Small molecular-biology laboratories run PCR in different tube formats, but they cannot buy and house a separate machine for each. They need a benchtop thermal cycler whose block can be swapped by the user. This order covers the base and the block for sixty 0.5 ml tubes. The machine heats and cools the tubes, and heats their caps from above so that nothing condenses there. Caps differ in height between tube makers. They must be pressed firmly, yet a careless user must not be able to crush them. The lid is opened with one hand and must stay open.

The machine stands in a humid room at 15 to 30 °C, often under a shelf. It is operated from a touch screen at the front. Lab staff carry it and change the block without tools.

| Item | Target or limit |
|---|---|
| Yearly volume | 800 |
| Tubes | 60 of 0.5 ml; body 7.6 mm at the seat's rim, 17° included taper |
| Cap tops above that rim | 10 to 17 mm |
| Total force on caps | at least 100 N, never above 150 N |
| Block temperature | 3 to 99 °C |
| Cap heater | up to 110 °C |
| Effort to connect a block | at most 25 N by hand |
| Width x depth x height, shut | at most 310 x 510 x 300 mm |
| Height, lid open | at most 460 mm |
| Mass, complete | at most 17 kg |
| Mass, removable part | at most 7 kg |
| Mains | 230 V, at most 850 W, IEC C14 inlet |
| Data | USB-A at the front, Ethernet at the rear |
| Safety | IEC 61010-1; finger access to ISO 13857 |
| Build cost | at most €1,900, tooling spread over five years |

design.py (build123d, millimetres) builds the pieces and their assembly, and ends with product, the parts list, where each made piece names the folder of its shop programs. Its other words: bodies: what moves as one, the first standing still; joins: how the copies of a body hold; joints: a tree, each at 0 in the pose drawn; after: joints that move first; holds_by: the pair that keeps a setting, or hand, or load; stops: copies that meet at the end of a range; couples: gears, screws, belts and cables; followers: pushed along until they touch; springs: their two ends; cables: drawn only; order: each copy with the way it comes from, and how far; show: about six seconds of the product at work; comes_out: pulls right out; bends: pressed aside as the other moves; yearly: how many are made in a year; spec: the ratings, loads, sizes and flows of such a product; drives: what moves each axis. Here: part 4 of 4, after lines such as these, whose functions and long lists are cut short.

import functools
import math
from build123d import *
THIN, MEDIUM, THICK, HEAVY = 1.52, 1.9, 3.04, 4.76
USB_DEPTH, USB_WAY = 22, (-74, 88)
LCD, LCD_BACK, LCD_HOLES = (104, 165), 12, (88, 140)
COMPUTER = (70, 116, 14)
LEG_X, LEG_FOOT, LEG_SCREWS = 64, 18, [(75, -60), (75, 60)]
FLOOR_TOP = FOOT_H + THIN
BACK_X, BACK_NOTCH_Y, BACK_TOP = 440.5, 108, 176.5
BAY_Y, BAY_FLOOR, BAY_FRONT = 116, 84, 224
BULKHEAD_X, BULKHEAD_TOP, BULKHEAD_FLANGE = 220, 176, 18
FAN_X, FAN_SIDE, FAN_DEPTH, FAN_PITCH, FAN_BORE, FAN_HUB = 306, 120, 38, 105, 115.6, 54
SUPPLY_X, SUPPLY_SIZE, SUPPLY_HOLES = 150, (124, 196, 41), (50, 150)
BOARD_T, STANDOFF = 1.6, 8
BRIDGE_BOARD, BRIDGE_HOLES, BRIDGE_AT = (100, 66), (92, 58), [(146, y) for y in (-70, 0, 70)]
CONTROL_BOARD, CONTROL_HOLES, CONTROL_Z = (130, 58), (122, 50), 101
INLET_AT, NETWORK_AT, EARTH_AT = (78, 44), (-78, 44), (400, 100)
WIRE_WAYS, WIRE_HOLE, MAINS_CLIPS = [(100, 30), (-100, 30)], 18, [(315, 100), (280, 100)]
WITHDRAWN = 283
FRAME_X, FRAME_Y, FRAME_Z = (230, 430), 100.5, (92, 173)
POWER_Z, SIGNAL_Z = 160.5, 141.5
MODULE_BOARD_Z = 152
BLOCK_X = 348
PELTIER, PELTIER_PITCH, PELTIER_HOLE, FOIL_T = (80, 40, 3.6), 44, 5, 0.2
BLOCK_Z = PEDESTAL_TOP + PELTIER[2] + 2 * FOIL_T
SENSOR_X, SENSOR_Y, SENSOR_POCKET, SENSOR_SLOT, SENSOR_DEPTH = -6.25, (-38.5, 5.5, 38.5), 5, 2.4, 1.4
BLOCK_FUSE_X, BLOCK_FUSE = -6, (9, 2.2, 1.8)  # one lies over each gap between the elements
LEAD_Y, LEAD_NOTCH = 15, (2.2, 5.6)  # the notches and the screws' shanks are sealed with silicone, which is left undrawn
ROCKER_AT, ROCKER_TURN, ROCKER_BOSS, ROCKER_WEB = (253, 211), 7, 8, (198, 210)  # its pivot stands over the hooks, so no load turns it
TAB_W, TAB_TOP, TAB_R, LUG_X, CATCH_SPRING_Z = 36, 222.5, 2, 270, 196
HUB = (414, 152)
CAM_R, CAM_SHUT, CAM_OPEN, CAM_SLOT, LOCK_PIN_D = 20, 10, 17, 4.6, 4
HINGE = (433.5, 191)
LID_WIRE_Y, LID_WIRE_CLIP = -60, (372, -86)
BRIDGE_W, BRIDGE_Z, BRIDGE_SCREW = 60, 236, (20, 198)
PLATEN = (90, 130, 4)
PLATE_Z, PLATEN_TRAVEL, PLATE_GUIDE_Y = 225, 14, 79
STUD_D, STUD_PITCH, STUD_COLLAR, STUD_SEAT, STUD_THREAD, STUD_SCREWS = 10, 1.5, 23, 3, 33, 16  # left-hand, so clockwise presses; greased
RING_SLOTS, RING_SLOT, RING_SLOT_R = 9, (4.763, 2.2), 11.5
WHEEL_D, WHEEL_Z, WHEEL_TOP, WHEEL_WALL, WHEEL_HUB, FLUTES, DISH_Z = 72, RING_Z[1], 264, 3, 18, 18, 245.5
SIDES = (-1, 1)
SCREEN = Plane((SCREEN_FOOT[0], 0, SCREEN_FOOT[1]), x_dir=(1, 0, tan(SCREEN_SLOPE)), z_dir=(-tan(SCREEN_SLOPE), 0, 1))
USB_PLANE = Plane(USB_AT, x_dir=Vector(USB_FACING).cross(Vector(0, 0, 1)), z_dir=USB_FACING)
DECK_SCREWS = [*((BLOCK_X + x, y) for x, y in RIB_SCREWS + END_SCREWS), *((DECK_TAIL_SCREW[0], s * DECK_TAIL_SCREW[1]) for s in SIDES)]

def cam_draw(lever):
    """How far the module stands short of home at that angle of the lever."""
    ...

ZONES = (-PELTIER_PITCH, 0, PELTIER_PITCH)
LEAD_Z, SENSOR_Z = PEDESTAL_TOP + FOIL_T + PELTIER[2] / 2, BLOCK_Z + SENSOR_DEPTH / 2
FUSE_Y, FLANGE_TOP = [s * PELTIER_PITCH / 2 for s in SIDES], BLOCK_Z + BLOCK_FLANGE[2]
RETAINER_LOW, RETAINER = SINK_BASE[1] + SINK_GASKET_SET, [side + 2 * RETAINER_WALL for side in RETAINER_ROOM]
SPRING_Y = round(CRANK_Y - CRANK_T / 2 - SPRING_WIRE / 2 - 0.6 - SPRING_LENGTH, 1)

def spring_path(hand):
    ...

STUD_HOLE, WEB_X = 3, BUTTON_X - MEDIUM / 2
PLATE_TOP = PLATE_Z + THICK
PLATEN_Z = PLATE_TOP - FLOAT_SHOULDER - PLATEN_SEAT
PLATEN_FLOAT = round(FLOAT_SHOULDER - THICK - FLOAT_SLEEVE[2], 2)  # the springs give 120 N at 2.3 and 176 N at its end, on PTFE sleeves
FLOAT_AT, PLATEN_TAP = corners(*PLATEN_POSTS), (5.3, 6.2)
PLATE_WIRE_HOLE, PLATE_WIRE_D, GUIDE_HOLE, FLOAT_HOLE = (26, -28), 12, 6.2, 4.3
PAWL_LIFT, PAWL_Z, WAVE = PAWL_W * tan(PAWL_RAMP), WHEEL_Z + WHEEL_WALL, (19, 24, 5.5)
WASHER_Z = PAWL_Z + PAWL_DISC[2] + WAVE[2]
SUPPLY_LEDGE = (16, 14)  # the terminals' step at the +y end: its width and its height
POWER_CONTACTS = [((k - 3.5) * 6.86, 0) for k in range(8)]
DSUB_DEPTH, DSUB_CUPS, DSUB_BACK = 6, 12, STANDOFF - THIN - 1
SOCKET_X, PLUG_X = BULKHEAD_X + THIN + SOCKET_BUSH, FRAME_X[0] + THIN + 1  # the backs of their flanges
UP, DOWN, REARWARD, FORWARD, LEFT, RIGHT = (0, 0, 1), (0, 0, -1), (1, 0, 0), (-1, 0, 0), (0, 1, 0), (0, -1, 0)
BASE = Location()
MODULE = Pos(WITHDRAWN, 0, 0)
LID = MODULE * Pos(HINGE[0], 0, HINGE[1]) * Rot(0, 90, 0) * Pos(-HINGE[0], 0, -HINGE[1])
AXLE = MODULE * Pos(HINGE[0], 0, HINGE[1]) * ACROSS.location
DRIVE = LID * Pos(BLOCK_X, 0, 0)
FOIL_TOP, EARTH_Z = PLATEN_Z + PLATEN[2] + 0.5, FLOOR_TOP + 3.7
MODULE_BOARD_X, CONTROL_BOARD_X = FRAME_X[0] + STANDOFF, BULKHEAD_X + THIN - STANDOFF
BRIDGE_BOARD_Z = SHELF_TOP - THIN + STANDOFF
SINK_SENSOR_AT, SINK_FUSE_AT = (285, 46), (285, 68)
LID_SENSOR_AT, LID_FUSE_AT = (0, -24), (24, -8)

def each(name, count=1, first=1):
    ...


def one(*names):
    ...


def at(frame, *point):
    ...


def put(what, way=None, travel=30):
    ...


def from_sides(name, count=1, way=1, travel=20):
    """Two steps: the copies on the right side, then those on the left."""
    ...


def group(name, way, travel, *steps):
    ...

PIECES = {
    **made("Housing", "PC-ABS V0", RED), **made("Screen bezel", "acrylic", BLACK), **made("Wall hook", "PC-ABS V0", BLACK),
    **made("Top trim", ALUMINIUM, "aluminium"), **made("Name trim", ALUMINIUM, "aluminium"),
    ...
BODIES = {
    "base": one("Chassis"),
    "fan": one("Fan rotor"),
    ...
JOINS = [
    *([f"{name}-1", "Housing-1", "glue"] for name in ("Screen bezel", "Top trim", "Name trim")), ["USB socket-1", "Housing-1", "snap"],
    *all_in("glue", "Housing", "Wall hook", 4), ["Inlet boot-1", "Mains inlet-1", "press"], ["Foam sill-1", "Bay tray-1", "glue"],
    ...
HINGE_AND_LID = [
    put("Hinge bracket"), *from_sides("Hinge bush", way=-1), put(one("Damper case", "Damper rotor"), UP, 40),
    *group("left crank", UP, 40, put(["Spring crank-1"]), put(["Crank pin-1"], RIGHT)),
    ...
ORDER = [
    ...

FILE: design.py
    *group("block module", REARWARD, 60,
           put("Heat sink"), put("Sink gasket", UP), put("Retainer", UP), put(each("Element sleeve", 6), UP),
           put(each("Graphite foil", 3), UP), put(each("Peltier element", 3), UP), put(each("Graphite foil", 3, 4), UP),
           *group("block", UP, 30, put("Sample block"), put(each("Block sensor", 3), DOWN), put(each("Block thermal fuse", 2), DOWN)),
           put(each("Disc spring", 6), DOWN, 70), put(each("Clamp washer", 6), DOWN, 70), put(each("Clamp screw", 6), DOWN, 90), put("Block gasket", UP),
           put([*one("Sink sensor", "Sink thermal fuse"), "Cable clip-3"], UP),
           put("Air guide", FORWARD), put(each("Air guide screw", 2), FORWARD), put(each("Post", 2), UP),
           *group("connectors", UP, 50, put("Connector panel"), put(each("Clinch nut", 2), DOWN), *from_sides("Panel nut", way=-1),
                  put(each("Panel standoff", 2), FORWARD), put("Power plug", REARWARD, 70),
                  *group("module board", REARWARD, 70, put("Module board"), put("Signal plug", FORWARD)),
                  put(each("Plug screw", 4), FORWARD), put(each("Module board screw", 2), REARWARD, 50)),
           put(each("Post screw", 2), UP), *from_sides("Side plate"), *from_sides("Side screw"),
           *from_sides("Lever wave washer"), put("Lock lever", REARWARD, 50), *from_sides("Pivot bush"), *from_sides("Pivot screw, thread lock"),
           put("Deck", UP, 50), put(each("Deck screw", len(DECK_SCREWS)), DOWN, 80), put(each("Latch pin", 2), UP),
           *group("hinge and lid", REARWARD, 70, *HINGE_AND_LID), put(each("Hinge bracket screw", 4), DOWN, 80)),
]


def cable(d, colour, *stops):
    """A cable through (body, point) stops; at each it heads from the stop before to the stop after."""
    spots = [Vector(at({"base": BASE, "module": MODULE}.get(body, LID), *p)) for body, p in stops]
    ways = [(spots[min(k + 1, len(spots) - 1)] - spots[max(k - 1, 0)]).normalized() for k in range(len(spots))]
    return {"d": d, "finish": f"{colour} plastic", "through": [[body, list(p), [round(v, 3) for v in w]] for (body, _), p, w in zip(stops, spots, ways)]}


def run(body, *points):
    return [(body, p) for p in points]


def terminal(k):
    """The top of the supply's terminal k: 0 to 5 are 24 V, plus and minus in turn; 6 is earth, 7 neutral, 8 live."""
    return SUPPLY_X + 11 * (k - 4), SUPPLY_SIZE[1] / 2 - 8, FLOOR_TOP + SUPPLY_LEDGE[1] + 8


def from_supply(k, lane):
    x, y, z = terminal(k)
    return [(x, y, z), (x - 3, y, z + 6 + 2 * (lane % 4)), (x - 14, y - 4 + 3 * (lane // 4), z + 8 + 3 * (lane % 4)),
            (88, y - 4 + 3 * (lane // 4), z + 8 + 3 * (lane % 4))]


def to_supply(k, z):
    x, y, top = terminal(k)
    clips = [(u + 5 * s, v + 3 * (7 - k), FLOOR_TOP + 4.5) for u, v in MAINS_CLIPS for s in (1, -1)]
    return [*clips, (245, WIRE_WAYS[0][0], z - 2), (BULKHEAD_X + 6, WIRE_WAYS[0][0] + 1, z), (212, WIRE_WAYS[0][0] + 2, z), (x + 8, 102, top + 9),
            (x + 1, y + 2, top + 9), (x, y, top)]


# Where the boards' terminals lie, in each board's own coordinates
BRIDGE_IN, BRIDGE_OUT, BRIDGE_SIGNAL, HEADER_H, ELEMENT_HEADER_H = (-43, 0), (43, 0), (-30, -27.5), 10, 15
TERMINAL_PITCH, HEATER_PITCH, ELEMENT_PITCH = 5.08, 3.81, 7.62  # the plugs of lid heater and elements do not fit the supply's headers
CONTROL_PLUGS = {"supply": (-48, -20), "lid": (-48, 20), "fan": (46, -21), "display": (46, 22), "module": (-2, 23),
                 "zone 1": (20, -23), "zone 2": (-2, -23), "zone 3": (-24, -23)}
MODULE_PLUGS = {"zone 1": (-40, -11), "zone 2": (40, -11), "zone 3": (52, -11), "sink": (60, 1), "lid": (-56, -11)}
TAB_X, BRIDGE_TOP, FACE = BACK_X + THIN - 32, BRIDGE_BOARD_Z + BOARD_T, BLOCK_X - RETAINER[0] / 2
EARTH_END = (EARTH_AT[0] - 17, EARTH_AT[1], EARTH_Z + 2)
POLES = ((0, 1, "red"), (1, -1, "black"))


def from_control(plug, lift, side=0, pitch=TERMINAL_PITCH):
    """A plug of the control board, or one of its two poles, and a point that far in front of it."""
    u, v = CONTROL_PLUGS[plug]
    return [(CONTROL_BOARD_X - BOARD_T - off, side * pitch / 2 - u, CONTROL_Z + v) for off in (HEADER_H * abs(side), lift)]


def from_module_board(plug, up=0):
    u, v = MODULE_PLUGS[plug]
    return [(MODULE_BOARD_X + BOARD_T + off, u, MODULE_BOARD_Z + v + up) for off in (0, 9)]


def to_socket(k):
    return [(SOCKET_X - DSUB_CUPS - off, POWER_CONTACTS[k][0], POWER_Z) for off in (13, 0)]


def from_plug(k):
    return [(PLUG_X + DSUB_CUPS + off, POWER_CONTACTS[k][0], POWER_Z) for off in (0, 10)]


def to_notch(plug, y, up, z):
    """From a plug of the module's board, under the deck's rib and into a notch of the retainer."""
    return [*from_module_board(plug, up), (257, MODULE_PLUGS[plug][0], 156 + up), (270, y, 166), (FACE - 14, y, 168), (FACE - 5, y, z - 2.2), (FACE + 2, y, z)]


def to_display(u, y):
    return [at(SCREEN.location, u, y, -LCD_BACK - COMPUTER[2] - off) for off in (14, 0)]


def into_lid(shift, end):
    """From the deck's underside up through the hinge cover and along the lid to a point on the platen."""
    x, y, side = BLOCK_X + PLATE_WIRE_HOLE[0], PLATE_WIRE_HOLE[1] + shift, LID_WIRE_Y + shift
    lane = LID_WIRE_CLIP[1] + shift
    under_deck = [(290, lane, 164), (LID_WIRE_CLIP[0], lane, 164), (383, lane, 164), (402, side - 4, 170), (417, side + 1, 171)]
    round_shaft = [(423, side, 179), (420.5, side, 191), (425, side, 202), (HINGE[0] + 1, side, 208), (HINGE[0] + 3, side, 216)]
    return [*run("module", *under_deck, *round_shaft), *run("lid", (428, side + 6, 229), (402, side + 18, 233)),
            *run("plate", (x + 9, y, 233), (x, y, PLATE_TOP), (x, y, PLATE_Z - 2)), *run("platen", (x - 2, y, FOIL_TOP + 5), end)]


def mains_cables():
    y = INLET_AT[0]
    yield cable(2.8, "brown", *run("base", (TAB_X, y - 7, 28.5), (395, y - 6, 28), (360, 88, 22), *to_supply(8, 26)))
    yield cable(2.8, "blue", *run("base", (TAB_X, y + 7, 28.5), (395, y + 8, 29), (360, 95, 25), *to_supply(7, 30)))
    yield cable(2.8, "green", *run("base", (TAB_X, y, 32.5), (394, y, 32.5), (366, 84, 32), (360, 97, 19), (371, *EARTH_END[1:]), EARTH_END))
    yield cable(2.8, "green", *run("base", EARTH_END, (360, 104, 15), *to_supply(6, 34)))


def zone_cables(zone):
    """Supply to bridge, bridge to socket, plug to Peltier element; the bridge's signals; the block sensor's pair."""
    (x, y), mid, name, top = BRIDGE_AT[zone], ZONES[zone], f"zone {zone + 1}", BRIDGE_TOP + HEADER_H
    for pole, s, colour in POLES:
        k, off, out, lead = 2 * zone + pole, s * TERMINAL_PITCH / 2, s * ELEMENT_PITCH / 2, mid - s * LEAD_Y
        contact, lane = POWER_CONTACTS[k + 2][0], 76 - 2 * pole
        yield cable(2.8, colour, *run("base", *from_supply(k, k), (lane, 78, 64 + 3 * zone), (lane, y + 4 * s + 6, 84 + 3 * zone),
                                      (x + BRIDGE_IN[0] - 7, y + off, top + 15), (x + BRIDGE_IN[0], y + off, top)))
        yield cable(2.8, colour, *run("base", (x + BRIDGE_OUT[0], y - out, BRIDGE_TOP + ELEMENT_HEADER_H), (x + BRIDGE_OUT[0], y - out, top + 16),
                                      (188, (y + contact) / 2, 128), *to_socket(k + 2)))
        yield cable(1.8, colour, *run("module", *from_plug(k + 2), (270, (contact + lead) / 2, 165), (FACE - 12, lead, LEAD_Z - 1),
                                      (FACE - 1, lead, LEAD_Z), (BLOCK_X - PELTIER[0] / 2, lead, LEAD_Z)))
    x, y = x + BRIDGE_SIGNAL[0], y + BRIDGE_SIGNAL[1]
    yield cable(3, "grey", *run("base", *from_control(name, 10), (196, -CONTROL_PLUGS[name][0] + 8, 94), (175, y + 8, 102), (x + 8, y, 92), (x, y, BRIDGE_TOP)))
    y = SENSOR_Y[zone]
    yield cable(1.2, "white", *run("module", *to_notch(name, y, 0, SENSOR_Z), (FACE + 8, y, SENSOR_Z), (BLOCK_X + SENSOR_X - 1, y, SENSOR_Z + 0.2)))


def control_cables():
    """The control board's supply; the lid heater's line; module bus, display, fan, USB and Ethernet.

    The display's two leads lie in loops, so that they are plugged with the housing 200 short of its place.
    """
    for pole, s, colour in POLES:
        yield cable(2, colour, *run("base", *from_supply(pole, 6 + pole), (80, 104, 62), (110, 107, 90 + 3 * pole), (175, 70, 92 + 3 * pole),
                                    *from_control("supply", 22, s)[::-1]))
        yield cable(2, colour, *run("base", *from_control("lid", 22, s, HEATER_PITCH), (186 - 3 * pole, 25, 168), (188 - 3 * pole, -12, 172), *to_socket(pole)))
    yield cable(3, "grey", *run("base", *from_control("module", 12), (194, 1, 133), (198, 0, SIGNAL_Z), (SOCKET_X - DSUB_CUPS, 0, SIGNAL_Z + 1.4)))
    yield cable(3.5, "grey", *run("base", *from_control("display", 16), (180, -34, 120), (170, 20, 114), (158, 76, 112), (138, 80, 112), (132, 30, 114),
                                   (148, -26, 120), *to_display(90, -45)))
    yield cable(3, "black", *run("base", (FAN_X - 20, 3.4 - FAN_SIDE / 2, 62), (FAN_X - 26, -76, 56), (250, -97, 36), (BULKHEAD_X + 6, -100, 33),
                                 (213, -102, 34), (205, -103, 48), (203, -84, 72), *from_control("fan", 10)[::-1]))
    usb = [at(USB_PLANE.location, 0, 0, -USB_DEPTH - off) for off in (0, 12)]
    yield cable(4, "black", *run("base", *usb, (LEG_X, *USB_WAY), (95, -62, 96), *to_display(50, -45)))
    yield cable(4, "blue", *run("base", (BACK_X - 32, *NETWORK_AT), (385, -80, 42), (270, -100, 27), (BULKHEAD_X + 6, -101, 27), (210, -103, 27),
                                (110, -103, 32), (84, -103, 46), (82, -100, 76), (104, -84, 104), (110, -20, 104), (110, 34, 106),
                                (122, 36, 108), (126, -20, 114), *to_display(70, -51)))


def module_cables():
    """The block's two fuses; the sink's sensor and fuse; the lid's heater, fuse and sensor."""
    near, far = (BLOCK_X + BLOCK_FUSE_X + s * BLOCK_FUSE[0] / 2 for s in SIDES)
    for plug, y in zip(("zone 1", "zone 3"), FUSE_Y):
        yield cable(0.9, "orange", *run("module", *to_notch(plug, y, 2, SENSOR_Z), (FACE + 8, y, SENSOR_Z), (near, y, SENSOR_Z)))
        yield cable(0.9, "yellow", *run("module", *to_notch(plug, y, -2, LEAD_Z + 0.4), (FACE + 8, y, LEAD_Z + 0.4), (far + 1, y, LEAD_Z + 0.4),
                                        (far + 2.6, y, BLOCK_Z - 0.3), (far, y, SENSOR_Z)))
    ends = [SINK_SENSOR_AT, *((SINK_FUSE_AT[0], SINK_FUSE_AT[1] + 2.5 * s) for s in SIDES)]
    for (x, y), up, colour in zip(ends, (-2, 1, 3), ("grey", "orange", "yellow")):
        yield cable(1.2, colour, *run("module", *from_module_board("sink", up), (262, 54 + up, 163), (269, (y + 56) / 2, 163),
                                      (x - 9, y, 162), (x - 4, y, 161)))
    x, y = BLOCK_X + LID_FUSE_AT[0], LID_FUSE_AT[1]
    for (pole, _, colour), end in zip(POLES, ((x, y - 3.5, FOIL_TOP + 2), (x + 8, y - 12, FOIL_TOP))):
        yield cable(1.6, colour, *run("module", *from_plug(pole), (264, -48 + 2 * pole, 164), (276, -70 + 2 * pole, 165)), *into_lid(2 * pole, end))
    yield cable(1.6, "red", *run("platen", (x, y + 3.5, FOIL_TOP + 2), (x, y + 12, FOIL_TOP + 2.5), (x, y + 20, FOIL_TOP)))
    sensor = (BLOCK_X + LID_SENSOR_AT[0] + 4, LID_SENSOR_AT[1], FOIL_TOP + 1.5)
    yield cable(1.6, "grey", *run("module", *from_module_board("lid"), (260, -60, 160), (274, -70, 163)), *into_lid(-2, sensor))


# Mains: C14 inlet, 10 A fuse and two-pole switch -> supply, 230 V 3.7 A; earth -> chassis stud -> supply.
# 24 V 26 A: supply (33 A) -> three bridge boards (15 A fuse; 10 A each, their sum limited by the controller) -> 8W8 contacts 3 to 8 -> the elements.
# 24 V 4 A: supply -> control board (5 A fuse) -> fan, 0.5 A; lid heater, 3 A, by 8W8 contacts 1 and 2 and its thermal fuse.
# 5 V 1.5 A and 3.3 V 0.2 A: control board -> display computer (with USB and Ethernet), and by the D-sub 37 the module board,
# which reads the three block sensors and those of sink and lid. The block's two thermal fuses and the sink's lie in series
# in the loop that enables the bridges; the processor reads that loop through 100 k, and cannot drive it.
CABLES = [*mains_cables(), *(c for zone in range(len(ZONES)) for c in zone_cables(zone)), *control_cables(), *module_cables()]


WHEEL_TURN = 360 * PLATEN_TRAVEL / STUD_PITCH
DRIVE_AT = at(DRIVE, 0, 0, BRIDGE_Z)


def torsion_spring(copy, hand):
    place, path = AXLE * Pos(0, 0, hand * SPRING_Y), spring_path(hand)
    return {"copy": copy, "from": ["module", at(place, *(path[0] @ 0))], "to": ["lid", at(place, *(path[-1] @ 1))]}


product = {
    "name": "PCR thermal cycler with exchangeable block module",
    "yearly": 800,
    "pieces": PIECES,
    "bodies": BODIES,
    "joins": JOINS,
    "joints": [
        {"name": "module slide", "type": "slide", "on": "base", "moves": "module", "at": at(MODULE, BLOCK_X, 0, FRAME_Z[0]), "axis": [1, 0, 0],
         "range": [-WITHDRAWN, 0], "comes_out": True, "after": {"lock lever": 90}},
        {"name": "lock lever", "type": "hinge", "on": "module", "moves": "lever", "at": at(MODULE, HUB[0], 0, HUB[1]), "axis": [0, -1, 0], "range": [0, 90],
         "holds_by": ["Lever wave washer-1", "Lock lever-1"]},
        # The catch is pushed only to open the lid; in shutting, the pins' cones push it aside
        {"name": "lid hinge", "type": "hinge", "on": "module", "moves": "lid", "at": at(AXLE, 0, 0, 0), "axis": [0, 1, 0], "range": [-90, 0],
         "after": {"lid catch": ROCKER_TURN}},
        {"name": "lid catch", "type": "hinge", "on": "lid", "moves": "rocker", "at": at(LID, ROCKER_AT[0], 0, ROCKER_AT[1]), "axis": [0, -1, 0],
         "range": [0, ROCKER_TURN]},
        # The wheel's turns count clockwise, as the user sees them
        {"name": "pressure wheel", "type": "hinge", "on": "lid", "moves": "spindle", "at": DRIVE_AT, "axis": [-1, 0, 0], "range": [0, WHEEL_TURN]},
        {"name": "slip clutch", "type": "hinge", "on": "spindle", "moves": "wheel", "at": at(DRIVE, 0, 0, WHEEL_Z), "axis": [-1, 0, 0],
         "holds_by": ["Pawl disc-1", "Clutch ring-1"]},
        {"name": "clutch pawls", "type": "slide", "on": "wheel", "moves": "pawls", "at": at(DRIVE, 0, 0, PAWL_Z), "axis": [1, 0, 0], "range": [0, 2]},
        {"name": "platen feed", "type": "slide", "on": "lid", "moves": "plate", "at": at(DRIVE, 0, 0, PLATE_Z), "axis": [-1, 0, 0],
         "range": [0, PLATEN_TRAVEL]},
        {"name": "platen float", "type": "slide", "on": "plate", "moves": "platen", "at": at(DRIVE, 0, 0, PLATE_Z), "axis": [1, 0, 0],
         "range": [0, PLATEN_FLOAT]},
        {"name": "fan", "type": "hinge", "on": "base", "moves": "fan", "at": [FAN_X, 0, BAY_FLOOR - FAN_DEPTH / 2], "axis": [0, 0, 1]},
    ],
    "stops": [
        {"joint": "module slide", "at": -WITHDRAWN, "between": ["Connector panel-1", "Guide pin-1"]},
        {"joint": "lock lever", "at": 0, "between": ["Lock lever-1", "Side plate-1"]}, {"joint": "lock lever", "at": 90, "between": ["Lock lever-1", "Deck-1"]},
        {"joint": "lid hinge", "at": 0, "between": ["Spring crank-1", "Stop rod-1"]},
        # Shut, the lid rests on its seal's lip; the liner meets the deck 0.7 degrees on, which lets the catch snap in
        {"joint": "lid hinge", "at": -90, "between": ["Lid liner-1", "Deck-1"]},
        *({"joint": "lid catch", "at": turn, "between": ["Latch rocker-1", "Lid carrier-1"]} for turn in (0, ROCKER_TURN)),
        {"joint": "pressure wheel", "at": 0, "between": ["Spindle nut-1", "Dog screw, thread lock-1"]},
        {"joint": "platen feed", "at": PLATEN_TRAVEL, "between": ["Pressure plate-1", "Guide screw-1"]},
    ],
    "couples": [{"follows": "platen feed", "drive": "pressure wheel", "ratio": STUD_PITCH / 360, "left": True, "between": ["Lead stud-1", "Spindle nut-1"]}],
    "followers": [{"joint": "clutch pawls", "between": ["Pawl disc-1", "Clutch ring-1"], "toward": -1}],
    "bends": [["Lid seal-1", "Deck-1"]],
    "springs": [
        torsion_spring("Left lid spring-1", -1), torsion_spring("Right lid spring-1", 1),
        {"copy": "Catch spring-1", "from": ["lid", at(LID, LUG_X, 0, CATCH_SPRING_Z)], "to": ["rocker", at(LID, WEB_X + MEDIUM, 0, CATCH_SPRING_Z)]},
        {"copy": "Clutch wave spring-1", "from": ["pawls", at(DRIVE, 0, 0, WASHER_Z - WAVE[2])], "to": ["spindle", at(DRIVE, 0, 0, WASHER_Z)]},
        *({"copy": copy, "from": ["platen", at(DRIVE, *p, PLATEN_Z + PLATEN[2])], "to": ["plate", at(DRIVE, *p, PLATE_Z)]}
          for copy, p in zip(each("Platen spring", 4), FLOAT_AT)),
    ],
    "drives": [{"joint": "fan", "by": one("Fan frame", "Fan rotor"), "rated": 0.025, "peak": 0.05, "speed": 16800, "brake": False}],
    "cables": CABLES,
    "order": ORDER,
    "show": [
        {"move": {"lock lever": 90}, "seconds": 0.7},
        {"move": {"module slide": CAM_OPEN - CAM_SHUT - WITHDRAWN}, "seconds": 1.6},
        *({"move": {"lock lever": angle, "module slide": round(cam_draw(angle), 2) - WITHDRAWN}, "seconds": 0.15, "steady": True} for angle in (70, 48, 24, 0)),
        {"move": {"lid catch": ROCKER_TURN}, "seconds": 0.2},
        {"move": {"lid hinge": -90}, "seconds": 1.2},
        {"move": {"lid catch": 0}, "seconds": 0.2},
        {"move": {"pressure wheel": WHEEL_TURN / 3}, "seconds": 1.2},
        {"move": {"slip clutch": 2 * 360 / RING_SLOTS, "fan": 720}, "seconds": 0.7},
    ],
    "spec": {"grams": 15000, "size": [None, 277, None], "volts": 230, "watts": 850,
             "hot": {"Heater foil-1": 110, "Sample block-1": 99, **dict.fromkeys(each("Peltier element", 3), 105)},
             "work": [{"drive": "pressure wheel", "by": "hand", "out": "platen feed", "travel": PLATEN_TRAVEL, "newtons": 100}]},
}
